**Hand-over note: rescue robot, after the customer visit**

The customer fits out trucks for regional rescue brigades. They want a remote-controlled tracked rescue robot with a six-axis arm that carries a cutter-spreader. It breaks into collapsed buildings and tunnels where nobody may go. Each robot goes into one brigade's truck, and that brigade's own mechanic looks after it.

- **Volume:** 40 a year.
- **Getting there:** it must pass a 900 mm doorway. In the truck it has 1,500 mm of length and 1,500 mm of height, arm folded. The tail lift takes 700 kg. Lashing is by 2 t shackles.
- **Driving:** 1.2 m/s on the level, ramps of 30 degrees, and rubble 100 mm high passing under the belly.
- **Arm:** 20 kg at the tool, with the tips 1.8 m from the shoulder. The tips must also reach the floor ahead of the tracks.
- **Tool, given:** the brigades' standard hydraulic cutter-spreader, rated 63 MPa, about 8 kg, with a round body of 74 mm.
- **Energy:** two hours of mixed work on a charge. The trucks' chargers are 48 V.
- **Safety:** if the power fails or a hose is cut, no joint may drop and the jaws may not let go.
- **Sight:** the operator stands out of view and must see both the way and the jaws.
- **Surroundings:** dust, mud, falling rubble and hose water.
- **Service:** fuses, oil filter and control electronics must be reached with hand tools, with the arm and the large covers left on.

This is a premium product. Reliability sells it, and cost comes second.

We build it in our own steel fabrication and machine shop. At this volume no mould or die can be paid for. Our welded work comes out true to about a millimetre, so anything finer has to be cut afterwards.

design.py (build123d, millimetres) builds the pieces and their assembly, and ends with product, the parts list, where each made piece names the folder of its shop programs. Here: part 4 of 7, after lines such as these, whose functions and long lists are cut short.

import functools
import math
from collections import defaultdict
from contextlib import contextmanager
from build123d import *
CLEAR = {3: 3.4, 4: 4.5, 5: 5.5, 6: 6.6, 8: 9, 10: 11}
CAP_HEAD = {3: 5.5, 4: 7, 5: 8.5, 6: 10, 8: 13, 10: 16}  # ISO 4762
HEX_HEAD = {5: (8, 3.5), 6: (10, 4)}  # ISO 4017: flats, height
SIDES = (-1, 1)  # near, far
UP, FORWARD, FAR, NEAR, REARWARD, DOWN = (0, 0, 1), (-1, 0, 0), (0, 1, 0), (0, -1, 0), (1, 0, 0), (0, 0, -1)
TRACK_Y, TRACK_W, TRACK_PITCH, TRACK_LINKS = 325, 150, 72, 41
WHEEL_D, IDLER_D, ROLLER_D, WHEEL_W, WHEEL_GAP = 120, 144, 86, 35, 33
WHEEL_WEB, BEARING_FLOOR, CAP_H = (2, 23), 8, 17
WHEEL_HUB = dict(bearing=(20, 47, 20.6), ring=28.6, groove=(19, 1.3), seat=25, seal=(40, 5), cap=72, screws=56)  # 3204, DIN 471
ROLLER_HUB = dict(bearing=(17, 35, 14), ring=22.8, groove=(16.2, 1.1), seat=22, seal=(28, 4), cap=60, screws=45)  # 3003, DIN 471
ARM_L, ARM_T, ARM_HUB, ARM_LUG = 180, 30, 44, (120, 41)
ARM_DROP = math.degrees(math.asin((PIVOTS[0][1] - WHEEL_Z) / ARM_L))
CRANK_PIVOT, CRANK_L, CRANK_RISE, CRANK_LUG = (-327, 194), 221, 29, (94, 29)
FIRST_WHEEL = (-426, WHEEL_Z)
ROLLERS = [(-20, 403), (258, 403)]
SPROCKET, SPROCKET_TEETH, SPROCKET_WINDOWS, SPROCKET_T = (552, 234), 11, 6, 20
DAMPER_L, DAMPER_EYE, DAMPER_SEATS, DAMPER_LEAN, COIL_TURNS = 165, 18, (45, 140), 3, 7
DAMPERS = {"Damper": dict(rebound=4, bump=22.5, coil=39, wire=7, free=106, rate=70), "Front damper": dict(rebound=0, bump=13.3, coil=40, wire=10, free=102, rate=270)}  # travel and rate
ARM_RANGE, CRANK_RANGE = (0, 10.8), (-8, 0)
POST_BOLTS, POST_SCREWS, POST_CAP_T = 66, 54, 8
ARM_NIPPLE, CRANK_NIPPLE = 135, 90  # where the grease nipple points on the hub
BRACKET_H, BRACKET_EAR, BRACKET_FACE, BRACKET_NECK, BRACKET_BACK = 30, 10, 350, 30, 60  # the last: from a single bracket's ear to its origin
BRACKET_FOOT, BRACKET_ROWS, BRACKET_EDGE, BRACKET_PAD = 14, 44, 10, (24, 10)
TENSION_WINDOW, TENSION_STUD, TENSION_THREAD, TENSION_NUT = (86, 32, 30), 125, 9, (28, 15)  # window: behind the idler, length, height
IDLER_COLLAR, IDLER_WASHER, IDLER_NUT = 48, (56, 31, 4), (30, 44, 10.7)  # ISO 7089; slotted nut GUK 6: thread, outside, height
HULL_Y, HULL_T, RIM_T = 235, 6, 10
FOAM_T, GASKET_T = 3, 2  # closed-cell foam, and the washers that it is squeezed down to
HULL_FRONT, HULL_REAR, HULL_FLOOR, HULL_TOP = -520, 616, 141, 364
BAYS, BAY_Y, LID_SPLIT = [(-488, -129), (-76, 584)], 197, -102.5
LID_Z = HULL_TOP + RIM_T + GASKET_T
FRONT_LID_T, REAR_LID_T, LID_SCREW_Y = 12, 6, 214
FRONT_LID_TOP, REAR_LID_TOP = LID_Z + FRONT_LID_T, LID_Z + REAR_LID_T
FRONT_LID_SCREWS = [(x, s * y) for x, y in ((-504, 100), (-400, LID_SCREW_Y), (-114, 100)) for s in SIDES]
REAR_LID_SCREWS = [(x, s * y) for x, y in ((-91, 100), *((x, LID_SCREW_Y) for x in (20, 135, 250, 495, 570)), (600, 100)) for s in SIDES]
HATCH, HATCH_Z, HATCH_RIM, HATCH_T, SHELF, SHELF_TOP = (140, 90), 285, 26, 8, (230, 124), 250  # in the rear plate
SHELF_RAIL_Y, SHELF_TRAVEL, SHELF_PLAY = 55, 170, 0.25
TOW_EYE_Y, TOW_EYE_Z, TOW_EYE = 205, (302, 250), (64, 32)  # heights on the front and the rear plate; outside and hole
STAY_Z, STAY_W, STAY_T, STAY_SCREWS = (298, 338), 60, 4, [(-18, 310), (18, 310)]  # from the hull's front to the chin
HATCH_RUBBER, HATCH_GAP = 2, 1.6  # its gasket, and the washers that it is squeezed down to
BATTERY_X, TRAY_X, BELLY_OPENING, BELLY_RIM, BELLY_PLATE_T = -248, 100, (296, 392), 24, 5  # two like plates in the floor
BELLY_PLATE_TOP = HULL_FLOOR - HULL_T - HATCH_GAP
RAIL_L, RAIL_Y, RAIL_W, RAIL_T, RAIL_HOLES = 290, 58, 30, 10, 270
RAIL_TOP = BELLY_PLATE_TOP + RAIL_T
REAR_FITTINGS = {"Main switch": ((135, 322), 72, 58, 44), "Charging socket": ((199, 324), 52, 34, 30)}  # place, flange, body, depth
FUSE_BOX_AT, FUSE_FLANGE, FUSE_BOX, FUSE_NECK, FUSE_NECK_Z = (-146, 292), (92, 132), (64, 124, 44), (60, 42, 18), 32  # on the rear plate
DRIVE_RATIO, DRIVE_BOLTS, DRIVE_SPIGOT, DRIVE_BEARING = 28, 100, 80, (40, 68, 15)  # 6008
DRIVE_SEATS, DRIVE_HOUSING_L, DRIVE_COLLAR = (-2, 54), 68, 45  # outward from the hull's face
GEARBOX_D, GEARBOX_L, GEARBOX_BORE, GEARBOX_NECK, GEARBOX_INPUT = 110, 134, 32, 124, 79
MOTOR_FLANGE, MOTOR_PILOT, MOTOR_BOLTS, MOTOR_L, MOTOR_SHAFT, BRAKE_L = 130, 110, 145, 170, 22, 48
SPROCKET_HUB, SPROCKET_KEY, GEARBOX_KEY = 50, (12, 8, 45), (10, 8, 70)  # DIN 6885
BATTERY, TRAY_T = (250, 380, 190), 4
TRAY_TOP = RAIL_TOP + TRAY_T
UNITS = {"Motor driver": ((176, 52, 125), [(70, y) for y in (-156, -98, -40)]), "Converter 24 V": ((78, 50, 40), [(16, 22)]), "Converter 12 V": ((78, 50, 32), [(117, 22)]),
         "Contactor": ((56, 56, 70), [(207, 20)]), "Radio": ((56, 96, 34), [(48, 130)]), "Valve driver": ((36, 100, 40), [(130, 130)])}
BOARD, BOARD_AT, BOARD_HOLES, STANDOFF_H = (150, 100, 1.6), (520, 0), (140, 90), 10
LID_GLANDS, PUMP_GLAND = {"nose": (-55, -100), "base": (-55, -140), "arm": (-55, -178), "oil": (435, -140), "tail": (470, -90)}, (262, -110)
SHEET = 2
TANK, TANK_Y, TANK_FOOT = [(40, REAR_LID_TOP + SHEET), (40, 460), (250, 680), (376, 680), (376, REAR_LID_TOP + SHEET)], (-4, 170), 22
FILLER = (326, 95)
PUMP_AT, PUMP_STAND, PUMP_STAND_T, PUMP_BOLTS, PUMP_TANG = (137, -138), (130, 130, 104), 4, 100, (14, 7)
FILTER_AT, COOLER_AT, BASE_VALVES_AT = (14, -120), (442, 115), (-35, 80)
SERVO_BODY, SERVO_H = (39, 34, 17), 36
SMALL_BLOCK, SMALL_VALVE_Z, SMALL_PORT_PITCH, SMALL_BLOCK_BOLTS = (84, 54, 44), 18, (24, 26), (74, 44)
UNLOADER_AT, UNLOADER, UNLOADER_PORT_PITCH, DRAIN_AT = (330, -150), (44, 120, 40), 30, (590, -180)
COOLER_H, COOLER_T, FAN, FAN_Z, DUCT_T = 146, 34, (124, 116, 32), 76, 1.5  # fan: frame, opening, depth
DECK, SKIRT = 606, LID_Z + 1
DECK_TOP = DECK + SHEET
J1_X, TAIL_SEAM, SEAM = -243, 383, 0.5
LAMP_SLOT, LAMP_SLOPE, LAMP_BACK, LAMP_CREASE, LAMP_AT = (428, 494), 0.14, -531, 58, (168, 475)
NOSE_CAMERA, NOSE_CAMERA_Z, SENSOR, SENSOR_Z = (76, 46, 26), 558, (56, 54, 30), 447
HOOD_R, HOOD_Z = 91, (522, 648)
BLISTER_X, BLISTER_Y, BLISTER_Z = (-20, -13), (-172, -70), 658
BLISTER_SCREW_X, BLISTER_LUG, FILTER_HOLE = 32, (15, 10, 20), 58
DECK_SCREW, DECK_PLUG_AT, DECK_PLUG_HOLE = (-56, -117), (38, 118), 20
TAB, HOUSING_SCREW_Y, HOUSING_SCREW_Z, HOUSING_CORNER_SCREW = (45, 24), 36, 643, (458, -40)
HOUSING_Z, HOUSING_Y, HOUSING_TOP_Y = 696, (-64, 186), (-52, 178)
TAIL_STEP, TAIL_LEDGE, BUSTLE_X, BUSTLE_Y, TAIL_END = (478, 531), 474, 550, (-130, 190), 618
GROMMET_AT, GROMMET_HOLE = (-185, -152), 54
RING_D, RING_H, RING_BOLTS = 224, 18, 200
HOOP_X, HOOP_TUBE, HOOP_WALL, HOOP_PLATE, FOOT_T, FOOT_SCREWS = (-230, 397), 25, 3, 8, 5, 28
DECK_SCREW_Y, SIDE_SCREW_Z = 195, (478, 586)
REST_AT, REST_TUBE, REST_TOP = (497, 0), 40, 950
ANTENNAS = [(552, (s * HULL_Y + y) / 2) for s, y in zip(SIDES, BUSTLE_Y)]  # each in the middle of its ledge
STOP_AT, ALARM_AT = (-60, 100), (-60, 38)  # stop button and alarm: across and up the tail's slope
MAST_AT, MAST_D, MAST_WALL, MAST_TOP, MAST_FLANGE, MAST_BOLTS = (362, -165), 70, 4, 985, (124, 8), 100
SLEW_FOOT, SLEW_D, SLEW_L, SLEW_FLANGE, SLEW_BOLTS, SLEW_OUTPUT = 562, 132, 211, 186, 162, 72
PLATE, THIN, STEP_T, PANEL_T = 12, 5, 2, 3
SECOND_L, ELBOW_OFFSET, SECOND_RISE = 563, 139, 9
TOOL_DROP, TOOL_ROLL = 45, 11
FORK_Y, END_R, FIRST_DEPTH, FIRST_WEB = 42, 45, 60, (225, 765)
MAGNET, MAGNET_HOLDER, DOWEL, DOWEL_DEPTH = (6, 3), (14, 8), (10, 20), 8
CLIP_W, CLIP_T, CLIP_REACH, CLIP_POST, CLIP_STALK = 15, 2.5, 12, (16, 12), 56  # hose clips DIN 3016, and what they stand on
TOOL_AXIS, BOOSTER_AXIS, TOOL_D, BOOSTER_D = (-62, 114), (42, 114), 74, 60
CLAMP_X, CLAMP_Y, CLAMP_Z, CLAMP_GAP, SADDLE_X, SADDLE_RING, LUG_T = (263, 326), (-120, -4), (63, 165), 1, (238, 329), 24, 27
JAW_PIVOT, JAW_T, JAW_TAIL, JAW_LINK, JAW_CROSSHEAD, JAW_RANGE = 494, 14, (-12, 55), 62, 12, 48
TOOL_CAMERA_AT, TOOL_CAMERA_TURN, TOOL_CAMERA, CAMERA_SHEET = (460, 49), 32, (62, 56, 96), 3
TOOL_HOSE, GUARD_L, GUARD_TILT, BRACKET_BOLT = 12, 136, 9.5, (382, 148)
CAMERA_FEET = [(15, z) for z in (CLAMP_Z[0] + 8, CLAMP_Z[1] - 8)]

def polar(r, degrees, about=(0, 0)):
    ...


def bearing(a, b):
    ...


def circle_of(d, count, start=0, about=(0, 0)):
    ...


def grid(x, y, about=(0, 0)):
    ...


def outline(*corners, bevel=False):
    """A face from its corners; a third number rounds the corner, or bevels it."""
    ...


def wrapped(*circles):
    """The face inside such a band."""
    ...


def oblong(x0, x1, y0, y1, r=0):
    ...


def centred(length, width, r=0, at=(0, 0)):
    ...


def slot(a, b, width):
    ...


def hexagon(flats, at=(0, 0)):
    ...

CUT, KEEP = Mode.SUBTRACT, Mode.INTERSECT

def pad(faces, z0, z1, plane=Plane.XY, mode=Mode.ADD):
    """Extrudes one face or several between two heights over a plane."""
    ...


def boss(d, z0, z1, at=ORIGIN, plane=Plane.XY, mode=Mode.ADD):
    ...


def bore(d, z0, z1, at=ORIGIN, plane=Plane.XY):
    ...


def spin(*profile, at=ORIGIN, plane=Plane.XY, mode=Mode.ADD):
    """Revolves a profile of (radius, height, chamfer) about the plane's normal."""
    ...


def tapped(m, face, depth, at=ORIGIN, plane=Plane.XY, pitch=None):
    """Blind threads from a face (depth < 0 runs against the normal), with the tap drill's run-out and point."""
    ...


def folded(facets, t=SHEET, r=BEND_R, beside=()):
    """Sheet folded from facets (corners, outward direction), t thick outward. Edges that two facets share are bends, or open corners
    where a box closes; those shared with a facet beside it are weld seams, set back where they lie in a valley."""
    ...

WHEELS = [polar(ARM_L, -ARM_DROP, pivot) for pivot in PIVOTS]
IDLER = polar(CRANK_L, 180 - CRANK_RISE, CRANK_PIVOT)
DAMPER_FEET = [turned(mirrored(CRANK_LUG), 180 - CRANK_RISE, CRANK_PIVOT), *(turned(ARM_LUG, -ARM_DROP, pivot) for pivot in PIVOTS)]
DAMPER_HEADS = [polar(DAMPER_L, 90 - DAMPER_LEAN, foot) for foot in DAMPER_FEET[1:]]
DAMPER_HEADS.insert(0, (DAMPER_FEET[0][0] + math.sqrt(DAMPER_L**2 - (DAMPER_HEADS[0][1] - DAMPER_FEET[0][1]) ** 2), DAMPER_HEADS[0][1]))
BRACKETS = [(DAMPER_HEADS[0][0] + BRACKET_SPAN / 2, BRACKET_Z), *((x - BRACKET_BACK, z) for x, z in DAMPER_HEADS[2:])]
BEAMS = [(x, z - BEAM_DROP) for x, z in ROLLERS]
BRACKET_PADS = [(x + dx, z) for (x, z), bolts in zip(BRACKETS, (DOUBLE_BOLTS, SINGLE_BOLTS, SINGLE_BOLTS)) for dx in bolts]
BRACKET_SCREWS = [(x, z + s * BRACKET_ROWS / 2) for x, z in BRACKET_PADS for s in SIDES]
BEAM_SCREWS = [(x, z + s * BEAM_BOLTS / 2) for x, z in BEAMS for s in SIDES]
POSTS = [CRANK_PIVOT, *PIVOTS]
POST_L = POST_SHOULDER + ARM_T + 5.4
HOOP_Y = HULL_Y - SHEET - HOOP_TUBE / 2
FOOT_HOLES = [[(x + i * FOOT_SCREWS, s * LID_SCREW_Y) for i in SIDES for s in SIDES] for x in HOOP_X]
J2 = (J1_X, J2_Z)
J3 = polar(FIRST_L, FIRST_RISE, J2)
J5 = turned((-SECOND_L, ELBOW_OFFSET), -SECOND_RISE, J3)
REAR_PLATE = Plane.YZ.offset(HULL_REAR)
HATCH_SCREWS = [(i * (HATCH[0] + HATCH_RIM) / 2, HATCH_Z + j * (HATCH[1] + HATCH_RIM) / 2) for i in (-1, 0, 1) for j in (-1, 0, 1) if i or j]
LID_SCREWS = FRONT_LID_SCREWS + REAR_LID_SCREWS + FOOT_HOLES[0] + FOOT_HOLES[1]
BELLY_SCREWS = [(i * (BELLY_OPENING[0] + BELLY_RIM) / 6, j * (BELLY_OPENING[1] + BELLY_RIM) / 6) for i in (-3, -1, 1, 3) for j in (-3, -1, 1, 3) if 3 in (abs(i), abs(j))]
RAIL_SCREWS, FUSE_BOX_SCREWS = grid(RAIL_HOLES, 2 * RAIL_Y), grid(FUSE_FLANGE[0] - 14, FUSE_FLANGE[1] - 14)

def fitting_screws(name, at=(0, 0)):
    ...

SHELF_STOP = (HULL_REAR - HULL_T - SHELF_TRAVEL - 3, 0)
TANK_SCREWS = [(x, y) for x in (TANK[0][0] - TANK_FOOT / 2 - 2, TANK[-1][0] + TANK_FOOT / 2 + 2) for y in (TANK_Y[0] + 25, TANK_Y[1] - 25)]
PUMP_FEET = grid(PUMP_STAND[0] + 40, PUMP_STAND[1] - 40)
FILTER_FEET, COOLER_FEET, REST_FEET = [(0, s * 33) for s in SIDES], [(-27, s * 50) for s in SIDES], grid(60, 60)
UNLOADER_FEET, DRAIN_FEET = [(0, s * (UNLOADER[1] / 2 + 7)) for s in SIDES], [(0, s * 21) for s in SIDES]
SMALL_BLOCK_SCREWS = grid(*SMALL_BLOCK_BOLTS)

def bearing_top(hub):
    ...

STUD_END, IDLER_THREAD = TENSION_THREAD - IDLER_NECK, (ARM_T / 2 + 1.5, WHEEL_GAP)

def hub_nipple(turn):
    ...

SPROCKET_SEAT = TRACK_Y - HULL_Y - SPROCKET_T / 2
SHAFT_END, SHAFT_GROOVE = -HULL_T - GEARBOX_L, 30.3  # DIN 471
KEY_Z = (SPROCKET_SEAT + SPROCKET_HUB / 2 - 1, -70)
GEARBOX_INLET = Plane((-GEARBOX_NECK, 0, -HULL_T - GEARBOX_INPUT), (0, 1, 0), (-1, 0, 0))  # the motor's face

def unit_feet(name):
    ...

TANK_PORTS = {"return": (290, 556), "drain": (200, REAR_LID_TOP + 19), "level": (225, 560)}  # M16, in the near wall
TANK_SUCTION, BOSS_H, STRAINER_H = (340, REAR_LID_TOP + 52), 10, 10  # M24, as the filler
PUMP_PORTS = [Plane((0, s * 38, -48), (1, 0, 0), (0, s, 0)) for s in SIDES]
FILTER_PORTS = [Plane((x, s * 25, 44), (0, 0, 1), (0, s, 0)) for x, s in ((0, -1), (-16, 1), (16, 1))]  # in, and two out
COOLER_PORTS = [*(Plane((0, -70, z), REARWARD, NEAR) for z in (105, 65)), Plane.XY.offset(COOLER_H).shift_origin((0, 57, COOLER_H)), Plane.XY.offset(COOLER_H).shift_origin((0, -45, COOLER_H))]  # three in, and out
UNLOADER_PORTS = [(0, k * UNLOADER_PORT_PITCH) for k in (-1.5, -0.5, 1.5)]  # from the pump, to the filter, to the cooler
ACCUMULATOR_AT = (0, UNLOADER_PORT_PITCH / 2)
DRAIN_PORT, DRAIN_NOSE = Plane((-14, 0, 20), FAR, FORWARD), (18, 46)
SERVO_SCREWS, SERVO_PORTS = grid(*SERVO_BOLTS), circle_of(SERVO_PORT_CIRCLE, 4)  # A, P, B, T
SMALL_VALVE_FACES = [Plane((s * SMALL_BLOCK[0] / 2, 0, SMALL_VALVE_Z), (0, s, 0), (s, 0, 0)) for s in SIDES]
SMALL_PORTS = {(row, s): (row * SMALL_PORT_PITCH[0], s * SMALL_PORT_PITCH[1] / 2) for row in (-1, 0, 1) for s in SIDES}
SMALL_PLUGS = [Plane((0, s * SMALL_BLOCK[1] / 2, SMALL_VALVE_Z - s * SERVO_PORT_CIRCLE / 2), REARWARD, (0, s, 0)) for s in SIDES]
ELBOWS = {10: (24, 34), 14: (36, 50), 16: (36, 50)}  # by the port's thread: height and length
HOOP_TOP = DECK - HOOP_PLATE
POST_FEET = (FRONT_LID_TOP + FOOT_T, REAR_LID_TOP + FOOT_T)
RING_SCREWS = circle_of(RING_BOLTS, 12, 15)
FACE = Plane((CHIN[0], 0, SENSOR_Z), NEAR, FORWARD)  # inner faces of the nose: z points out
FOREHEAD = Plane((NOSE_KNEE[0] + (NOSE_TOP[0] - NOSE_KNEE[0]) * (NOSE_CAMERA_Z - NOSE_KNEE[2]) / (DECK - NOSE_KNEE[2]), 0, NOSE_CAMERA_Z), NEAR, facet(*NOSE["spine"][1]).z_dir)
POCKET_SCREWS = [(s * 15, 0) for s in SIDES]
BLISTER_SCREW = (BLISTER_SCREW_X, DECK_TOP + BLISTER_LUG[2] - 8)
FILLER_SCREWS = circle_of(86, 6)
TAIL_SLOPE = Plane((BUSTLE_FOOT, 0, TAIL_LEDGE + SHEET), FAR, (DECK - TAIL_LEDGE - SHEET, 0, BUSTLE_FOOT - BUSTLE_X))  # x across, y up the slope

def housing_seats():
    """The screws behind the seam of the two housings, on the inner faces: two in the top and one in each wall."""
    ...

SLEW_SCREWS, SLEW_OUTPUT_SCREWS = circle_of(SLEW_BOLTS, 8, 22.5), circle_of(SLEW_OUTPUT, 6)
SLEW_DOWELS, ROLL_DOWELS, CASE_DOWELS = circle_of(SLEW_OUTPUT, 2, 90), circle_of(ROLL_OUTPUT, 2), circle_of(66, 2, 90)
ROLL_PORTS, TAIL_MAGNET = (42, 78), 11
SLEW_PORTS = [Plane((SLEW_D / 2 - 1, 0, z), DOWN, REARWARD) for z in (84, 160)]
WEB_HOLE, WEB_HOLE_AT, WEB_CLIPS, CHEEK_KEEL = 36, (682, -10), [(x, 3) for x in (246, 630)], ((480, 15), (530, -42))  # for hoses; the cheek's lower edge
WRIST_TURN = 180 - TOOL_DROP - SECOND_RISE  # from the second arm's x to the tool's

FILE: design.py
def make_tool_guard():
    rows = [(JAW_PIVOT - 155, 41, 41, 40), (JAW_PIVOT - 95, 41, 46, 38), (JAW_PIVOT - 55, 38, 68, 26), (JAW_PIVOT - 14, 36, 94, 12)]  # x, half width, half height, corner
    with BuildPart() as part:
        for wall, mode in ((0, Mode.ADD), (3.9, CUT)):
            loft([Plane.YZ.offset(x) * centred(2 * (y - wall), 2 * (z - wall), r - wall) for x, y, z, r in rows], ruled=True, mode=mode)
        spin((TOOL_D / 2 - 2, JAW_PIVOT - 148), (39, JAW_PIVOT - 148), (39, JAW_PIVOT - 142), (TOOL_D / 2 - 2, JAW_PIVOT - 142), plane=Plane.YZ)  # its bead sits in the cylinder's groove
        bore(42, -50, 50, [(JAW_PIVOT, 0)], Plane.XZ)
        spin((5, 42), (5, 46, 1), (9, 46, 1), (9, 41), (0, 41), (0, 42), plane=Plane((JAW_PIVOT - 116, 0, 0), z_dir=(0, *polar(1, 42))))  # eye
    return part.part


def make_blade():
    """About the centre bolt; the tip is twice as thick and ridged for spreading."""
    edge = [(24, -14), (46, 6), (54, 20), *((60 + 7 * k, 22 - 0.07 * k * k - 2 * (k % 2)) for k in range(12)), (146, 0.1)]
    ridges = [(179 - 4.5 * k, 7 + 4.2 * k + 2.5 * (k % 2)) for k in range(7)] + [(146 - 6 * k, 37 + 1.3 * k + 4 * (k % 2)) for k in range(8)]
    with BuildPart() as part:
        pad(outline(*edge, (180, 0.1), *ridges, (10, 68), (JAW_TAIL[0] - 12, 68, 11), (JAW_TAIL[0] - 12, 40), (-24, 0)), 0.1, JAW_T)
        boss(54, 0.1, JAW_T)
        pad(outline((147, 0.1), (180, 0.1), *ridges[:7]), -JAW_T, 0.1)
        boss(11.9, -JAW_T, 0.1, [JAW_TAIL])
        bore(20.1, -JAW_T, JAW_T)
    return part.part


def make_tool_link():
    with BuildPart() as part:
        pad(slot((0, 0), (JAW_LINK, 0), 20), -JAW_T, -0.1)
        bore(12, -JAW_T, 0, [(0, 0), (JAW_LINK, 0)])
    return part.part


def make_tool_piston():
    """About the middle of its crosshead."""
    with BuildPart() as part:
        spin((0, -110), (27.95, -110), (27.95, -96), (12, -96), (12, -13), (0, -13), plane=Plane.YZ)
        for s in SIDES:
            pad(wrapped((-15, -9, 0), (0, s * JAW_CROSSHEAD, 10), (-15, 9, 0)), s * 0.1, s * JAW_T, Plane.XZ)
            boss(11.9, -s * JAW_T, s * 0.1, [(0, s * JAW_CROSSHEAD)], Plane.XZ)
    return part.part


CAMERA_Z = [sum(CLAMP_Z) / 2 + s * (TOOL_CAMERA[2] / 2) for s in SIDES]
CAMERA_SCREWS = [TOOL_CAMERA_AT, polar(24, TOOL_CAMERA_TURN - 12, TOOL_CAMERA_AT)]


def make_camera_bracket():
    """Two feet on the saddle, and two ears between which the camera swivels."""
    x, y, (z0, z1) = SADDLE_X[1], CLAMP_Y[1] + CAMERA_SHEET, CAMERA_Z
    ear = [(398, y), (440, y), (443, 24), (498, 54), (482, 82), (432, 56), (410, 54)]
    edge = [(x + CAMERA_SHEET, 0), (393, 0), (393, 7), (398, 7), (398, 0), (440, 0)]  # with a relief beside the ear
    with BuildPart() as part:
        folded([([(a, y, z0 + b) for a, b in edge] + [(a, y, z1 - b) for a, b in edge[::-1]], NEAR),
                ([(x + CAMERA_SHEET, y, z0), (x + CAMERA_SHEET, y, z1), (x + CAMERA_SHEET, 26, z1), (x + CAMERA_SHEET, 26, z0)], FORWARD),
                *(([(*p, z) for p in ear], (0, 0, s)) for s, z in zip(SIDES, CAMERA_Z))], CAMERA_SHEET, CAMERA_SHEET)
        bore(BOOSTER_D + 3, x, x + CAMERA_SHEET, [BOOSTER_AXIS], Plane.YZ)
        bore(CLEAR[5], x, x + CAMERA_SHEET, CAMERA_FEET, Plane.YZ)
        bore(CLEAR[5], -y, CAMERA_SHEET - y, [BRACKET_BOLT], Plane.XZ)
        bore(CLEAR[4], z0 - CAMERA_SHEET, z1 + CAMERA_SHEET, CAMERA_SCREWS[:1])
        pad(slot(CAMERA_SCREWS[1], polar(24, TOOL_CAMERA_TURN + 28, TOOL_CAMERA_AT), CLEAR[4]), z0 - CAMERA_SHEET, z1 + CAMERA_SHEET, mode=CUT)
    return part.part


def make_camera_bridge():
    """Welded between the bracket's ears, behind the camera."""
    with BuildPart() as part:
        pad(centred(18, TOOL_CAMERA[2]), 0, CAMERA_SHEET)
    return part.part


TOOL_CAMERA_HOLES, TOOL_CAMERA_GLAND = [(0, 0), polar(24, -12)], 12


def camera_window(mode=Mode.ADD):
    length, width, _ = TOOL_CAMERA
    pad(centred(36, 64, 4, (length / 2 - 18, 0)), width / 2 - 1.5, width / 2, Plane.XZ, mode)


def make_tool_camera():
    """It looks along -y, at the jaws."""
    length, width, height = TOOL_CAMERA
    with BuildPart() as part:
        pad(oblong(-18, length - 18, -width / 2, width / 2, 6), -height / 2, height / 2)
        pad(centred(30, 56, 2), length - 18, length - 17.4, Plane.YZ)  # rating plate
        camera_window(CUT)
        side, heads = Plane((length / 2 - 18, width / 2, 0), REARWARD, FAR), grid(length - 22, height - 22)
        boss(8, 0, 1.5, heads, side)  # screws of its lid
        pad([hexagon(3, at) for at in heads], 0, 1.5, side, CUT)
        spin((0, 0), (8, 0), (8, TOOL_CAMERA_GLAND, 2), (0, TOOL_CAMERA_GLAND), plane=side)
        for s in SIDES:
            tapped(4, s * height / 2, -s * 8, TOOL_CAMERA_HOLES)
    return part.part


def make_camera_window():
    with BuildPart() as part:
        camera_window()
    return part.part


# ---------------------------------------------------------------- Standard parts
def make_screw(kind, m, length):
    with BuildPart() as part:
        if kind == "ISO4026":
            spin((0, -length), (m / 2, -length, 0.6), (m / 2, 0), (0, 0))
            top = 0
        elif kind == "ISO4017":
            spin((0, -length), (m / 2, -length, 0.6), (m / 2, 0), (0, 0))
            pad(hexagon(HEX_HEAD[m][0]), 0, HEX_HEAD[m][1])
            return part.part
        else:
            head, top = {"ISO4762": ([(m / 2, 0), (CAP_HEAD[m] / 2, 0), (CAP_HEAD[m] / 2, m, 0.1 * m)], m), "ISO10642": ([(m / 2, -0.62 * m), (1.12 * m, 0)], 0),
                         "ISO7380": ([(m / 2, 0), (0.9 * m, 0), (0.85 * m, 0.22 * m), (0.4 * m, 0.55 * m)], 0.55 * m)}[kind]
            spin((0, -length), (m / 2, -length, 0.12 * m), *head, (0, top))
        pad(hexagon(0.8 * m if kind == "ISO4762" else 0.55 * m), top - 0.45 * m, top, mode=CUT)
    return part.part


def make_nut(m, flats, height, insert=0):
    with BuildPart() as part:
        pad(hexagon(flats), 0, height)
        spin((m / 2, 0), (flats * 0.6, 0, flats * 0.1), (flats * 0.6, height, flats * 0.1), (m / 2, height), mode=KEEP)
        if insert:
            spin((m / 2, height), (flats / 2 - 0.5, height), (flats / 2 - 0.5, height + insert, 1.1), (m / 2, height + insert))
    return part.part


def make_circlip(groove, t):
    """DIN 471, on the floor of its groove."""
    r = groove / 2
    with BuildPart() as part:
        boss(groove + 4.2, 0, t, [(0, 0.5)])
        pad([centred(4, 8, 1, (s * 3.8, -r)) for s in SIDES], 0, t)
        boss(groove + 8, 0, t, mode=KEEP)
        bore(groove, 0, t)
        pad(centred(3.6, 12, at=(0, -r)), 0, t, mode=CUT)
    return part.part


def make_grease_nipple():
    """DIN 71412 A, with its passage and the ball that closes it."""
    with BuildPart() as part:
        spin((0, -5.5), (3, -5.5, 0.6), (3, 3), (2.45, 4.4), (2.45, 5.8), (3.25, 6.8), (3.25, 7.9), (1.6, 10.5), (0, 10.5))
        pad(Rot(0, 0, 30) * hexagon(7), 0, 3)
        bore(2, 10, 10.5)
        with Locations((0, 0, 9.6)):
            Sphere(0.9)
        bore(2.5, -5.5, 3)
    return part.part


def make_dowel():
    d, length = DOWEL
    with BuildPart() as part:
        spin((0, 0), (d / 2, 0, 0.6), (d / 2, length, 0.6), (0, length))
    return part.part


def make_stud(m, length):
    with BuildPart() as part:
        spin((0, -length), (m / 2, -length, 0.6), (m / 2, 0, 0.6), (0, 0))
    return part.part


# ---------------------------------------------------------------- Putting it together, in order
# Screws and the tension studs go in with medium thread locker, which also seals the holes through the hull; posts, brackets and
# bearing housings are bedded in flange sealant, and pins and bushes are greased
places, bodies, joins, steps = defaultdict(list), {"chassis": []}, [], [[]]
joints, loops, couples, springs, stops, mouths = [], [], [], [], [], {}
HERE = Location()


def xyz(v):
    return [round(c, 4) + 0.0 for c in Vector(v)]


def way_of(at, local=UP):
    return (at * Pos(*local)).position - at.position


def place(name, where, body="chassis"):
    """Gives a piece its copies, and returns their names."""
    where = where if isinstance(where, list) else [where]
    names = [f"{name}-{len(places[name]) + k + 1}" for k in range(len(where))]
    places[name] += where
    bodies.setdefault(body, []).extend(names)
    return names


def put(names, way=UP, travel=None, **words):
    """One step of the order. A list of moves is a path."""
    move = {} if not steps[-1] or "in_place" in words else {"path": [xyz(v) for v in way]} if isinstance(way, list) else {"from": xyz(Vector(way).normalized()), "travel": travel or 150}
    steps[-1].append({"put": names, **move, **words})
    return names


def fit(name, where, body="chassis", way=None, travel=None, **joined_to):
    """Places copies and puts them in, each along its own z unless a way is given. weld=, press= and so on name what they are joined to."""
    where = where if isinstance(where, list) else [where]
    names, by_way = place(name, where, body), defaultdict(list)
    for copy, at in zip(names, where):
        by_way[None if way else tuple(xyz(way_of(at)))].append(copy)
    for own, some in by_way.items():
        for batch in [some] if steps[-1] else [some[:1], some[1:]]:
            if batch:
                put(batch, own or way, travel)
    for how, others in joined_to.items():
        join(how, names, others)
    return names


def join(how, these, those):
    joins.extend([a, b, how] for a in these for b in those)


def screws(size, frame, points, z, body="chassis", kind="Screw", then=None):
    """then: the way out from under what stands over them."""
    travel = int(size.split("x")[1]) + 15
    return fit(f"{kind} {size}", [frame * Pos(*p, z) for p in points], body, [way_of(frame) * travel, then] if then else None, travel)


def fitting(label, name, at, body="chassis", way=None):
    """Screws a hose fitting into a port, and notes where its hose leaves."""
    unit = fit(name, at, body, way, 20)
    m = 10 if "Small" in name else 14
    mouths[label] = (body, at * (Pos(ELBOWS[m][1], 0, ELBOWS[m][0]) * ALONG_X if "elbow" in name else Pos(0, 0, 3.4 * m)))
    return unit


@contextmanager
def aside(name, way=UP, travel=None):
    """A group that is built on the bench and then put in."""
    steps.append([])
    yield
    built = steps.pop()
    name = f"{name} {sum(len(v) for v in places.values())}"
    steps[0].append({"group": name, "steps": built})
    put(["@" + name], way, travel)


def hinge(name, on, moves, at, span=None, local=UP, **words):
    joints.append({"name": name, "type": "hinge", "on": on, "moves": moves, "at": xyz(at.position), "axis": xyz(way_of(at, local)), **({"range": list(span)} if span else {}), **words})


def slide(name, on, moves, at, span, local=UP):
    joints.append({"name": name, "type": "slide", "on": on, "moves": moves, "at": xyz(at.position), "axis": xyz(way_of(at, local)), "range": [round(v, 1) for v in span]})


def loop(a, b, at, local=UP):
    loops.append({"between": [a, b], "at": xyz(at.position), "axis": xyz(way_of(at, local))})


def flat(y, at=(0, 0), turn=0):
    """For a plate drawn as seen from the near side; it reaches from y toward the viewer."""
    return Pos(at[0], y, at[1]) * Rot(90, 0, 0) * Rot(0, 0, turn)


def both(inner, t, at=(0, 0), turn=0):
    return [flat(-inner, at, turn), flat(inner + t, at, turn)]


def outward(side, y, at=(0, 0)):
    """z points away from the middle, on that side."""
    return Pos(at[0], side * y, at[1]) * Rot(-90 * side, 0, 0)


def aimed(a, b):
    """At a, with x toward b, in the x-z plane."""
    return Pos(a[0], 0, a[1]) * Rot(0, -bearing(a, b), 0)


ALONG_X, FLIP = Location(Plane.YZ), Rot(180, 0, 0)
FIRST = aimed(J2, J3)
SECOND = Pos(J5[0], 0, J5[1]) * Rot(0, SECOND_RISE, 0)
WRIST = SECOND * Rot(0, WRIST_TURN, 0)
THIRD = WRIST * Rot(180 - TOOL_ROLL, 0, 0)
SIDE_NAME = {-1: "left", 1: "right"}
CLIP_SIZES, CLAMP_D = {"Small hose clip": 18, "Hose clip": 22, "Large hose clip": 28}, 28
POST_HEIGHTS = {None: 0, "Clip post": CLIP_POST[1], "Clip stalk": CLIP_STALK}
CLIPS = {  # body, foot (z outward, x along the bundle), post and clip. They leave free loops only at the shoulder, the elbow and the wrist
    **{("web", k): ("first arm", FIRST * Pos(*at, -FIRST_DEPTH) * Rot(0, 180, 0), None, "Small hose clip") for k, at in enumerate(WEB_CLIPS)},
    "elbow": ("first arm", FIRST * Pos(750, -38, -FIRST_DEPTH) * FLIP * Rot(0, 0, 10), "Clip stalk", "Large hose clip"),
    **{("near", k): ("second arm", SECOND * outward(-1, FORK_Y + THIN + PANEL_T, at) * Rot(0, 0, 10), "Clip post", "Hose clamp") for k, at in enumerate(((300, 12), (165, -12)))},
    **{("far", k): ("second arm", SECOND * outward(1, FORK_Y + THIN + PANEL_T, at) * Rot(0, 0, turn), "Clip post", "Hose clip") for k, (at, turn) in enumerate((((315, 16), 190), ((88, 8), 100)))},
}


def build_hull():
    belly = fit("Hull belly", HERE)
    sides = [fit("Hull side", at, way=(0, s, 0), weld=belly)[0] for s, at in zip(SIDES, both(HULL_Y - HULL_T, HULL_T))]
    for s, side in zip(SIDES, sides):
        fit("Bracket pad", [outward(s, HULL_Y - HULL_T, p) * FLIP * Rot(0, 0, 90 - 90 * s) for p in BRACKET_PADS], travel=30, weld=[side])
    fit("Shelf rail", both(SHELF_RAIL_Y, TRAY_T), way=FORWARD, travel=30, weld=belly)
    for x, z, turn, way in ((HULL_FRONT, TOW_EYE_Z[0], 180, FORWARD), (HULL_REAR, TOW_EYE_Z[1], 0, REARWARD)):
        fit("Tow eye", both(TOW_EYE_Y, PLATE, (x, z), turn), way=way, travel=30, weld=belly)
    fit("Hull rim", Pos(0, 0, HULL_TOP), weld=belly + sides)


def wheel_pair(name, frame, axle, carrier, label, hub="Wheel"):
    """Two wheels on a fixed axle, each on its own double-row bearing."""
    sizes = WHEEL_HUB if hub == "Wheel" else ROLLER_HUB
    for end, at in (("outer", frame), ("inner", frame * FLIP)):
        at, body = at * Pos(0, 0, WHEEL_GAP) * Rot(0, 0, 15), f"{label} {end}"
        seat = at * Pos(0, 0, BEARING_FLOOR)
        with aside(name, way_of(at), 60):
            wheel = fit(name, at, body)
            rings = put(place(f"{hub} bearing outer ring", seat, body) + place(f"{hub} bearing inner ring", seat, carrier), way_of(at), 40)
            fit(f"{hub} seal", at * Pos(0, 0, WHEEL_WEB[0]), body, -way_of(at), 20, press=wheel)
        join("press", wheel, rings[:1])
        join("press", axle, rings[1:])
        fit(f"{hub} circlip", at * Pos(0, 0, bearing_top(sizes) + 0.05), carrier, travel=30, snap=axle)
        fit(f"{hub} cap", at * Pos(0, 0, WHEEL_WEB[1]), body, travel=40)
        screws("M4x20", at, circle_of(sizes["screws"], 4), WHEEL_WEB[1] + CAP_H - 4.5, body)
        hinge(body, carrier, body, at, local=(0, 0, math.copysign(1, -way_of(at).Y)))
        idlers.append((body, wheel[0]))


idlers = []


def build_suspension(s):
    side, out = SIDE_NAME[s], (0, s, 0)

    def inside(points):
        for some, shift in (([p for p in points if p[0] < BAYS[1][0]], -70), ([p for p in points if p[0] > BAYS[1][0]], 45)):
            if some:
                fit("Screw M8x20", [outward(s, HULL_Y - HULL_T, p) * FLIP for p in some], way=[(0, -s * 70, 0), (shift, 0, 0), (0, 0, 300)])

    fit("Pivot post", [outward(s, HULL_Y, p) for p in POSTS])
    fit("Double spring bracket", outward(s, HULL_Y, BRACKETS[0]))
    fit("Spring bracket", [outward(s, HULL_Y, p) for p in BRACKETS[1:]])
    fit("Screw M8x30", [outward(s, HULL_Y + BRACKET_FOOT, p) for p in BRACKET_SCREWS], travel=130)
    inside([p for post in POSTS for p in circle_of(POST_BOLTS, 3, 0, post)])
    for k, (pivot, wheel, foot, head) in enumerate(zip(POSTS, [FIRST_WHEEL, *WHEELS], DAMPER_FEET, DAMPER_HEADS), 1):
        body, axis = f"{side} arm {k}", outward(s, TRACK_Y, wheel)
        at = flat(s * TRACK_Y + ARM_T / 2, pivot, -ARM_DROP) if k > 1 else flat(s * TRACK_Y - ARM_T / 2, pivot, 180 - CRANK_RISE) * FLIP
        with aside(body, out, 200):
            arm = fit("Swing arm" if k > 1 else "Bell crank", at, body)
            fit("Pivot bush", outward(s, TRACK_Y - ARM_T / 2, pivot), body, (0, -s, 0), 60, press=arm)
            axle = fit("Wheel axle", axis, body, press=arm)
            fit("Grease nipple", at * Location(hub_nipple(ARM_NIPPLE if k > 1 else CRANK_NIPPLE)), body, travel=20)
            if k == 1:
                fork = at * Pos(CRANK_L, 0, ARM_T / 2)
                wall = fork * Pos(-TENSION_WINDOW[0] - TENSION_WINDOW[1] / 2, 0, 0) * ALONG_X
                for nut in (wall, wall * Pos(0, 0, 2 * TENSION_NUT[1]) * FLIP):
                    fit("Tension nut", nut, body, out, 40)
                fit("Tension stud", fork * Pos(STUD_END, 0, 0) * ALONG_X, body, travel=170)
                fork = fork if s > 0 else fork * FLIP
                idler = fit("Idler axle", fork, body, way_of(at, REARWARD), 60)
                fit("Idler washer", fork * Pos(0, 0, ARM_T / 2), body, travel=60)
                fit("Idler nut", fork * Pos(0, 0, ARM_T / 2 + IDLER_WASHER[2]), body, travel=60)
                wheel_pair("Idler", outward(s, TRACK_Y, IDLER), idler, body, f"{side} idler")
            wheel_pair("Road wheel", axis, axle, body, f"{side} wheel {k}")
        end = outward(s, HULL_Y + POST_L, pivot)
        fit("Pivot cap", end, travel=40)
        screws("M5x12", end, circle_of(POST_SCREWS, 4, 45), POST_CAP_T - 5)
        hinge(body, "chassis", body, flat(s * TRACK_Y, pivot), ARM_RANGE if k > 1 else CRANK_RANGE)
        strut, damper, rod = Pos(0, s * TRACK_Y, 0) * aimed(foot, head) * Rot(0, 90, 0), f"{side} damper {k}", f"{side} damper rod {k}"
        kind = "Damper" if k > 1 else "Front damper"
        unit = place(f"{kind} body", strut, damper) + place(f"{kind} rod", strut, rod) + place(f"{kind} spring", strut * Pos(0, 0, DAMPER_SEATS[0]), damper)
        put(unit, [(32, 0, 0) if k > 1 else (-10, 0, 36), (0, s * 150, 0)])
        fit("Button screw M10x45", outward(s, BRACKET_FACE, head), travel=60)
        fit("Screw M10x45", outward(s, TRACK_Y + ARM_T / 2, foot), body, travel=60)
        fit("Lock nut M10", outward(s, TRACK_Y - ARM_T / 2, foot) * FLIP, body, travel=20)
        hinge(damper, body, damper, strut, (-30, 30), FAR)
        slide(rod, damper, rod, strut, (-DAMPERS[kind]["bump"], DAMPERS[kind]["rebound"]))
        if k == 1:
            stops.append({"joint": body, "at": CRANK_RANGE[0], "between": unit[:2]})
        loop(rod, "chassis", strut * Pos(0, 0, DAMPER_L), FAR)
        springs.append({"copy": unit[2], "from": [damper, xyz((strut * Pos(0, 0, DAMPER_SEATS[0])).position)], "to": [rod, xyz((strut * Pos(0, 0, DAMPER_SEATS[1])).position)]})
    for k, (beam, roller) in enumerate(zip(BEAMS, ROLLERS), 1):
        with aside("Roller", out, 200):
            bracket = fit("Roller bracket", outward(s, HULL_Y, beam) * Rot(0, 0, 90 + 90 * s))
            axle = fit("Roller axle", outward(s, TRACK_Y, roller), press=bracket)
            wheel_pair("Roller", outward(s, TRACK_Y, roller), axle, "chassis", f"{side} roller {k}", "Roller")
    inside(BEAM_SCREWS)

def build_drive(s):
    side, at, out, back = SIDE_NAME[s], outward(s, HULL_Y, SPROCKET), (0, s, 0), (0, -s, 0)
    shaft, rotor, motor = f"{side} sprocket", f"{side} rotor", at * Location(GEARBOX_INLET) * Rot(0, 0, 90 - 90 * s)
    with aside("Drive unit", [(0, -s * 12, 0), (-240, 0, 0), (0, -s * 40, 0), (0, 0, 300)]):
        gearbox = put(place("Gearbox case", at) + place("Gearbox output", at, shaft) + place("Gearbox input", motor, rotor))
        put(place("Track motor", motor) + place("Track rotor", motor, rotor) + place("Track brake", motor * Pos(0, 0, MOTOR_L)) + place("Track encoder", motor * Pos(0, 0, MOTOR_L + BRAKE_L)), FORWARD, 70)
        screws("M8x25", motor, circle_of(MOTOR_BOLTS, 4, 45), 12)
    with aside("Bearing housing", out, 80):
        housing = fit("Drive housing", at)
        for z in (DRIVE_SEATS[1] - DRIVE_BEARING[2], DRIVE_SEATS[0]):
            if z == DRIVE_SEATS[0]:
                fit("Bearing spacer", at * Pos(0, 0, z + DRIVE_BEARING[2]), shaft, back, 70)
            rings = put(place("Drive bearing outer ring", at * Pos(0, 0, z)) + place("Drive bearing inner ring", at * Pos(0, 0, z), shaft), back, 80)
            join("press", housing, rings[:1])
            inner_rings.append(rings[1])
        fit("Shaft seal", at * Pos(0, 0, DRIVE_HOUSING_L - 9), travel=30, press=housing)
    screws("M8x30", at, circle_of(DRIVE_BOLTS, 6, 30), 12)
    with aside("Drive shaft", out, 260):
        spindle = fit("Drive shaft", at, shaft)
        fit("Gearbox key", at * Pos(GEARBOX_BORE / 2 - 5, 0, KEY_Z[1]), shaft, REARWARD, 20, press=spindle)
        fit("Sprocket key", at * Pos(DRIVE_BEARING[0] / 2 - 5, 0, KEY_Z[0]), shaft, REARWARD, 20, press=spindle)
    join("press", spindle, inner_rings[-2:])
    fit("Shaft circlip", at * Pos(0, 0, SHAFT_END - 0.05) * FLIP, shaft, travel=20, snap=spindle)
    sprocket = fit("Sprocket", at * Pos(0, 0, SPROCKET_SEAT), shaft)
    fit("Sprocket washer", at * Pos(0, 0, SPROCKET_SEAT + SPROCKET_HUB), shaft, travel=50)
    fit("Lock nut M20", at * Pos(0, 0, SPROCKET_SEAT + SPROCKET_HUB + 5), shaft, travel=50)
    track = put(place("Track", flat(s * TRACK_Y)), in_place="wound")  # a closed band, worked over the wheels with the idler drawn back
    hinge(f"{side} track", "chassis", shaft, flat(s * TRACK_Y, SPROCKET))
    hinge(rotor, "chassis", rotor, motor)
    couples.append({"follows": rotor, "drive": f"{side} track", "ratio": DRIVE_RATIO, "between": [gearbox[2], gearbox[1]], "unit": True})
    couples.extend({"follows": body, "drive": f"{side} track", "between": [wheel, sprocket[0]], "belt": track[0]} for body, wheel in idlers if body.startswith(side))


inner_rings = []


def build_belly():
    """The drivers and the battery go in last, from below."""
    for x in (TRAY_X, BATTERY_X):
        top = Pos(x, 0, BELLY_PLATE_TOP)
        with aside("Belly plate", DOWN, 240):
            plate = fit("Belly plate", top * FLIP)
            fit("Floor rail", [top * Pos(0, s * RAIL_Y, 0) for s in SIDES], travel=30, weld=plate)
            fit("Belly gasket", top, travel=30)
            fit("Washer M6", [top * Pos(*p) for p in BELLY_SCREWS], travel=20)
            if x == BATTERY_X:
                fit("Battery", Pos(x, 0, RAIL_TOP), travel=40)
            else:
                fit("Tray", Pos(0, 0, RAIL_TOP), travel=40)
            screws("M6x12", Pos(x, 0, RAIL_TOP), RAIL_SCREWS, TRAY_T)
            for name, (_, where) in UNITS.items() if x == TRAY_X else ():
                for at in where:
                    fit(name, Pos(*at, TRAY_TOP))
                    screws("M4x8", Pos(*at, TRAY_TOP), unit_feet(name), 3)
        screws("M6x16", top * FLIP, BELLY_SCREWS, BELLY_PLATE_T, kind="Countersunk screw")


def build_electrics():
    rear = Location(REAR_PLATE)
    fit("Fuse box", rear * Pos(*FUSE_BOX_AT), travel=70)
    screws("M5x12", rear * Pos(*FUSE_BOX_AT), FUSE_BOX_SCREWS, 6)
    for name, (at, *_) in REAR_FITTINGS.items():
        fit(name, rear * Pos(*at), travel=70)
        screws("M5x12", rear, fitting_screws(name, at), 6)
    fit("Hatch gasket", rear, travel=30)
    fit("Washer M6", [rear * Pos(*p) for p in HATCH_SCREWS], travel=20)
    with aside("Board drawer", REARWARD, 260):
        hatch = fit("Hatch", rear * Pos(0, 0, HATCH_GAP))
        fit("Shelf", Pos(0, 0, SHELF_TOP - TRAY_T), way=FORWARD, travel=30, weld=hatch)
        fit("Hatch pull", Pos(HULL_REAR + HATCH_GAP + HATCH_T, 0, HATCH_Z - HULL_T / 2), way=REARWARD, travel=30, weld=hatch)
        board = Pos(*BOARD_AT, SHELF_TOP)
        fit("Standoff", [board * Pos(*p) for p in grid(*BOARD_HOLES)], travel=30)
        fit("Control board", board * Pos(0, 0, STANDOFF_H), travel=60)
        screws("M3x6", board, grid(*BOARD_HOLES), STANDOFF_H + BOARD[2])
    screws("M6x16", rear, HATCH_SCREWS, HATCH_GAP + HATCH_T)
    screws("M6x16", HERE, [SHELF_STOP], SHELF_TOP)
    fit("Lid gasket", Pos(0, 0, LID_Z - GASKET_T))
    fit("Washer M10", [Pos(*p, LID_Z - GASKET_T) for p in LID_SCREWS], travel=20)
    with aside("Front lid"):
        lid = fit("Front lid", Pos(0, 0, LID_Z))
        tube = fit("Pedestal", Pos(J1_X, 0, 0), weld=lid)
        fit("Pedestal flange", Pos(J1_X, 0, SLEW_FOOT - PLATE), weld=tube)
    fit("Cable gland", Pos(J1_X, 0, FRONT_LID_TOP), travel=200)
    screws("M8x25", HERE, FRONT_LID_SCREWS, FRONT_LID_TOP)
    fit("Rear lid", Pos(0, 0, LID_Z))
    screws("M8x16", HERE, REAR_LID_SCREWS, REAR_LID_TOP)
    fit("Cable gland", [Pos(*p, REAR_LID_TOP) for p in LID_GLANDS.values()], travel=40)
    fit("Pump gland", Pos(*PUMP_GLAND, REAR_LID_TOP), travel=40)


def servo_valve(name, at, body):
    fit(name, at, body, travel=40)
    screws("M4x25", at, SERVO_SCREWS, SERVO_BODY[2], body)


def small_valve_group(label, seat, turns, body="chassis", hanging=False):
    """turns: where the elbow of each port points. A hanging block has its ports downward, in a window."""
    at = seat * Pos(0, 0, SMALL_BLOCK[2]) * FLIP if hanging else seat
    with aside("Valve group", way_of(seat)):
        fit("Small manifold", at, body)
        fit("Small plug", [at * Location(plug) for plug in SMALL_PLUGS], body, travel=20)
        for face in SMALL_VALVE_FACES:
            servo_valve("Small valve", at * Location(face), body)
    screws("M4x50", seat, SMALL_BLOCK_SCREWS, SMALL_BLOCK[2], body)
    from_below = [way_of(seat, move) for move in ((0, 0, -15), (-90, 0, 0), (0, 0, -120))]
    for (port, p), turn in list(zip(SMALL_PORTS.items(), turns))[::-1]:
        fitting((label, *port), "Small elbow", at * Pos(*p, SMALL_BLOCK[2]) * Rot(0, 0, turn), body, from_below if hanging else None)


def build_power_unit():
    lid = Pos(0, 0, REAR_LID_TOP)
    with aside("Tank", UP, 350):
        tub = fit("Tank tub", HERE)
        roof = fit("Tank roof", HERE, travel=320, weld=tub)
        wall = fit("Tank wall", flat(TANK_Y[0]), travel=30, weld=tub + roof)
        ports = {name: outward(-1, SHEET - TANK_Y[0], p) for name, p in TANK_PORTS.items()}
        suction, filler, face = outward(-1, SHEET - TANK_Y[0], TANK_SUCTION), Pos(*FILLER, TANK[2][1] + SHEET), Pos(0, 0, BOSS_H)
        fit("Tank boss", list(ports.values()), travel=30, weld=wall)
        fit("Large tank boss", suction, travel=30, weld=wall)
        fit("Large tank boss", filler, travel=30, weld=roof)
        fit("Strainer", suction * face, travel=130)
        fitting("tank out", "Suction elbow", suction * face * Pos(0, 0, STRAINER_H) * Rot(0, 0, 180))
        fitting("tank in", "Gallery elbow", ports["return"] * face)
        fitting("tank drain", "Gallery elbow", ports["drain"] * face)
        fit("Level switch", ports["level"] * face, travel=90)
        fit("Breather", filler * face, travel=170)
    screws("M6x8", lid, TANK_SCREWS, SHEET)
    stand = lid * Pos(*PUMP_AT)
    under = stand * Pos(0, 0, PUMP_STAND[2] - PUMP_STAND_T)
    with aside("Pump", UP, 350):
        fit("Pump stand", stand)
        motor = stand * Pos(0, 0, PUMP_STAND[2])
        put(place("Pump motor", motor) + place("Pump rotor", motor, "pump rotor"))
        put(place("Pump", under) + place("Pump gear", under, "pump rotor"), DOWN)
        screws("M8x25", under * FLIP, circle_of(PUMP_BOLTS, 4, 45), 10)
        for label, name, port, turn in zip(("pump out", "pump in"), ("Hose elbow", "Suction elbow"), PUMP_PORTS, (0, 0)):
            fitting(label, name, under * Location(port) * Rot(0, 0, turn))
    screws("M6x10", stand, PUMP_FEET, PUMP_STAND_T)
    hinge("pump", "chassis", "pump rotor", motor)
    unloader, drain = lid * Pos(*UNLOADER_AT), lid * Pos(*DRAIN_AT)
    fit("Unloading valve", unloader)
    screws("M6x10", unloader, UNLOADER_FEET, 5)
    for label, port, turn in zip(("unloader in", "unloader out", "unloader spill"), UNLOADER_PORTS, (190, 190, 5)):
        fitting(label, "Hose elbow", unloader * Pos(*port, UNLOADER[2]) * Rot(0, 0, turn))
    fit("Accumulator", unloader * Pos(*ACCUMULATOR_AT, UNLOADER[2]), travel=40)
    fit("Drain valve", drain)
    screws("M6x10", drain, DRAIN_FEET, 5)
    fitting("drain", "Hose end", drain * Location(DRAIN_PORT))
    fit("Filter", lid * Pos(*FILTER_AT), travel=300)
    screws("M6x12", lid * Pos(*FILTER_AT), FILTER_FEET, 6)
    for label, port in zip(("filter in", "filter to arm", "filter to base"), FILTER_PORTS):
        fitting(label, "Narrow elbow" if "base" in label else "Hose elbow", lid * Pos(*FILTER_AT) * Location(port))
    cooler = lid * Pos(*COOLER_AT)
    put(place("Oil cooler", cooler) + place("Cooler fan", cooler * Pos(COOLER_T / 2, 0, FAN_Z) * ALONG_X), UP, 320)
    screws("M6x10", cooler, COOLER_FEET, 3)
    for label, port in zip(("cooler from arm", "cooler from unloader"), COOLER_PORTS):
        fitting(label, "Hose end", cooler * Location(port))
    for label, port, turn in zip(("cooler from base", "cooler out"), COOLER_PORTS[2:], (160, -100)):
        fitting(label, "Narrow elbow" if "base" in label else "Hose elbow", cooler * Location(port) * Rot(0, 0, turn))
    small_valve_group("base", lid * Pos(*BASE_VALVES_AT) * Rot(0, 0, 90), (180, 180, -140, 40, 0, 0))


def build_frame():
    slew = Pos(J1_X, 0, SLEW_FOOT)
    with aside("Slew actuator", UP, 120):
        shaft = put(place("Slew case", slew) + place("Slew shaft", slew, "turret"))[1:]
        dowels(slew * Pos(0, 0, SLEW_L), SLEW_DOWELS, shaft, "turret")
        magnet(slew * Pos(0, 0, TAIL_MAGNET) * FLIP, shaft, "turret")
        fit("Shaft encoder", slew * Pos(0, 0, -5), way=DOWN, travel=30)
    screws("M10x30", slew, SLEW_SCREWS, 18)
    for x, z, name, holes in zip(HOOP_X, POST_FEET, ("Front hoop post", "Rear hoop post"), FOOT_HOLES):
        with aside("Hoop", UP, 400):
            if name == "Front hoop post":
                top = fit("Hoop head", Pos(J1_X, 0, HOOP_TOP))
            else:
                top = fit("Hoop beam", Pos(x, 0, HOOP_TOP - HOOP_TUBE / 2) * Rot(90, 0, 0))
            for s in SIDES:
                post = fit(name, Pos(x, s * HOOP_Y, 0) * Rot(0, 0, 90 * s), way=DOWN, travel=40, weld=top)
                fit("Hoop foot", Pos(x, s * LID_SCREW_Y, z - FOOT_T) * Rot(0, 0, 90 - 90 * s), way=DOWN, travel=40, weld=post)
            if name == "Rear hoop post":
                fit("Mast seat", Pos(*MAST_AT, HOOP_TOP), travel=40, weld=top)
        for s in SIDES:
            screws("M8x30" if name == "Front hoop post" else "M8x25", HERE, [p for p in holes if s * p[1] > 0], z, then=(0, s * 100, 0))


def build_rest():
    with aside("Rest", UP, 400):
        foot = fit("Rest foot", Pos(*REST_AT, REAR_LID_TOP))
        fit("Rest post", Pos(*REST_AT, 0), weld=foot)
    screws("M6x12", Pos(*REST_AT, REAR_LID_TOP), REST_FEET, FOOT_T)


def build_covers():
    with aside("Nose cover", UP, 350):
        spine = fit("Nose spine", HERE)
        for name, plane in (("Sensor tray", FACE), ("Camera tray", FOREHEAD)):
            fit(name, Location(plane), way=-plane.z_dir, travel=40, weld=spine)
        fit("Nose stay", HERE, way=REARWARD, travel=40, weld=spine)
        fit("Visor", Location(FOREHEAD) * Pos(0, 0, SHEET), travel=40, weld=spine)
        for s in SIDES:
            def panel(name, way, *to):
                return fit(f"Nose {name} {SIDE_NAME[s]}", HERE, way=way, travel=60, weld=[c for piece in to for c in piece])

            flank = panel("flank", (0, s, 1), spine)
            gusset = panel("gusset", (0, s, 1), flank)
            side = panel("side", (0, s, 0.5), gusset)
            fit("Cover tab", outward(s, HULL_Y - SHEET, (HOOP_X[0], SIDE_SCREW_Z[0])), way=(0, -s, 0), travel=20, weld=side)
            pocket = panel("pocket", FORWARD, side)
            sill, lintel = panel("sill", FORWARD, pocket), panel("lintel", FORWARD, pocket)
            panel("jowl", FORWARD, spine, side, sill)
            panel("brow", FORWARD, gusset, side, lintel)
        for name, plane, size in (("Obstacle sensor", FACE, SENSOR), ("Nose camera", FOREHEAD, NOSE_CAMERA)):
            floor = Location(plane) * Pos(0, 0, -size[2] - SHEET)
            fit(name, floor, travel=70)
            screws("M4x8", floor * FLIP, POCKET_SCREWS, SHEET)
        for s in SIDES:
            lamp = Pos(LAMP_BACK - SHEET, s * LAMP_AT[0], LAMP_AT[1]) * Rot(0, -90, 0)
            put(place("Lamp", lamp) + place("Lamp lens", lamp * Pos(0, 0, 36)), FORWARD, 70)
            fit("Lamp nut", lamp * Pos(0, 0, -SHEET) * FLIP, travel=30)
    fit("Screw M6x12", [Pos(HULL_FRONT - STAY_T, *p) * Rot(0, -90, 0) for p in STAY_SCREWS], travel=120)
    with aside("Middle cover", UP, 400):
        deck = fit("Deck", HERE)
        for s in SIDES:
            scoop = fit(f"Scoop {SIDE_NAME[s]}", HERE, way=(0, s, 0.5), travel=60, weld=deck)
            side = fit(f"Middle side {SIDE_NAME[s]}", HERE, way=(0, s, 0), travel=60, weld=deck + scoop)
            fit("Cover tab", [outward(s, HULL_Y - SHEET, (HOOP_X[1], z)) for z in SIDE_SCREW_Z], way=(0, -s, 0), travel=20, weld=side)
        skirt = fit("Hood skirt", Pos(*PUMP_AT, 0) * Rot(0, 0, 60), weld=deck)
        fit("Hood dome", Pos(*PUMP_AT, HOOD_Z[1]), weld=skirt)
        fit("Blister lug", [Pos(BLISTER_SCREW_X, y - s * (BLISTER_LUG[1] / 2 + 0.2), DECK_TOP) for s, y in zip(SIDES, BLISTER_Y)], travel=30, weld=deck)
        fit("Cover nut", Pos(*DECK_SCREW, DECK) * FLIP, travel=20, weld=deck)
        housing = fit("Tank housing", HERE, weld=deck)
        for seat in housing_seats():
            under = Location(seat) * Pos(0, 0, -SHEET)
            tab = fit("Cover tab", under, way=REARWARD, travel=30, weld=housing)
            fit("Cover nut", under * FLIP, travel=15, weld=tab)
        collar = Pos(*FILLER, HOUSING_Z + SHEET)
        fit("Filler collar", collar, travel=40, weld=housing)
        fit("Filler lid", collar * Pos(0, 0, 18), travel=30)
        screws("M4x12", collar, FILLER_SCREWS, 23, kind="Button screw")
        fit("Grommet", Pos(*GROMMET_AT, DECK), travel=30, snap=deck)
        fit("Deck plug", Pos(*DECK_PLUG_AT, DECK), travel=30, snap=deck)
    fit("Blister", HERE, travel=80)
    fit("Button screw M5x12", [outward(s, s * y + SHEET, BLISTER_SCREW) for s, y in zip(SIDES, BLISTER_Y)], travel=25)
    with aside("Tail cover", UP, 650):
        deck = fit("Tail deck", HERE)
        ledge = fit("Tail ledge", HERE, way=DOWN, travel=60)
        for s, at in zip(SIDES, both(HULL_Y, SHEET)):
            fit("Tail side", at, way=(0, s, 0), travel=40, weld=deck + ledge)
        for s, y in zip(SIDES, BUSTLE_Y):
            fit("Bustle cheek", flat(y + SHEET * (s > 0)), way=(0, s, 0), travel=20, weld=deck + ledge)
        fit("Cooler duct", HERE, way=FORWARD, travel=250, weld=deck)
        housing = fit("Tail housing", HERE, weld=deck)
        fit("Cover nut", Pos(*HOUSING_CORNER_SCREW, HOUSING_Z) * FLIP, travel=15, weld=housing)
        fit("Weld nut", [Pos(*p, TAIL_LEDGE) * FLIP for p in ANTENNAS], travel=30, weld=ledge)
        for name, at in (("Stop button", STOP_AT), ("Alarm", ALARM_AT)):
            hole = Location(TAIL_SLOPE) * Pos(*at)
            fit(name, hole * Pos(0, 0, SHEET), travel=70)
            fit("Panel nut", hole * FLIP, travel=60)
    for s in SIDES:
        fit("Button screw M5x12", [outward(s, HULL_Y + SHEET, p) for p in [(HOOP_X[0], SIDE_SCREW_Z[0]), *((HOOP_X[1], z) for z in SIDE_SCREW_Z)]], travel=25)
    fit("Button screw M5x12", [Location(seat) * Pos(0, 0, SHEET) for seat in housing_seats()], travel=20)
    screws("M5x8", HERE, [DECK_SCREW, *((HOOP_X[0], s * DECK_SCREW_Y) for s in SIDES)], DECK_TOP, kind="Button screw")
    screws("M5x8", HERE, [HOUSING_CORNER_SCREW], HOUSING_Z + SHEET, kind="Button screw")
    for turn in (0, 180):
        fit("Half ring", Pos(J1_X, 0, DECK_TOP) * Rot(0, 0, turn), travel=200)
    screws("M5x25", Pos(J1_X, 0, DECK_TOP), RING_SCREWS, RING_H, kind="Bolt")
    fit("Rest pad", Pos(*REST_AT, REST_TOP), travel=40, press=["Rest post-1"])
    for k, (port, turn) in enumerate(zip(SLEW_PORTS, (-80, -42))):
        fitting(("slew", k), "Narrow elbow", Pos(J1_X, 0, SLEW_FOOT) * Location(port) * Rot(0, 0, turn))
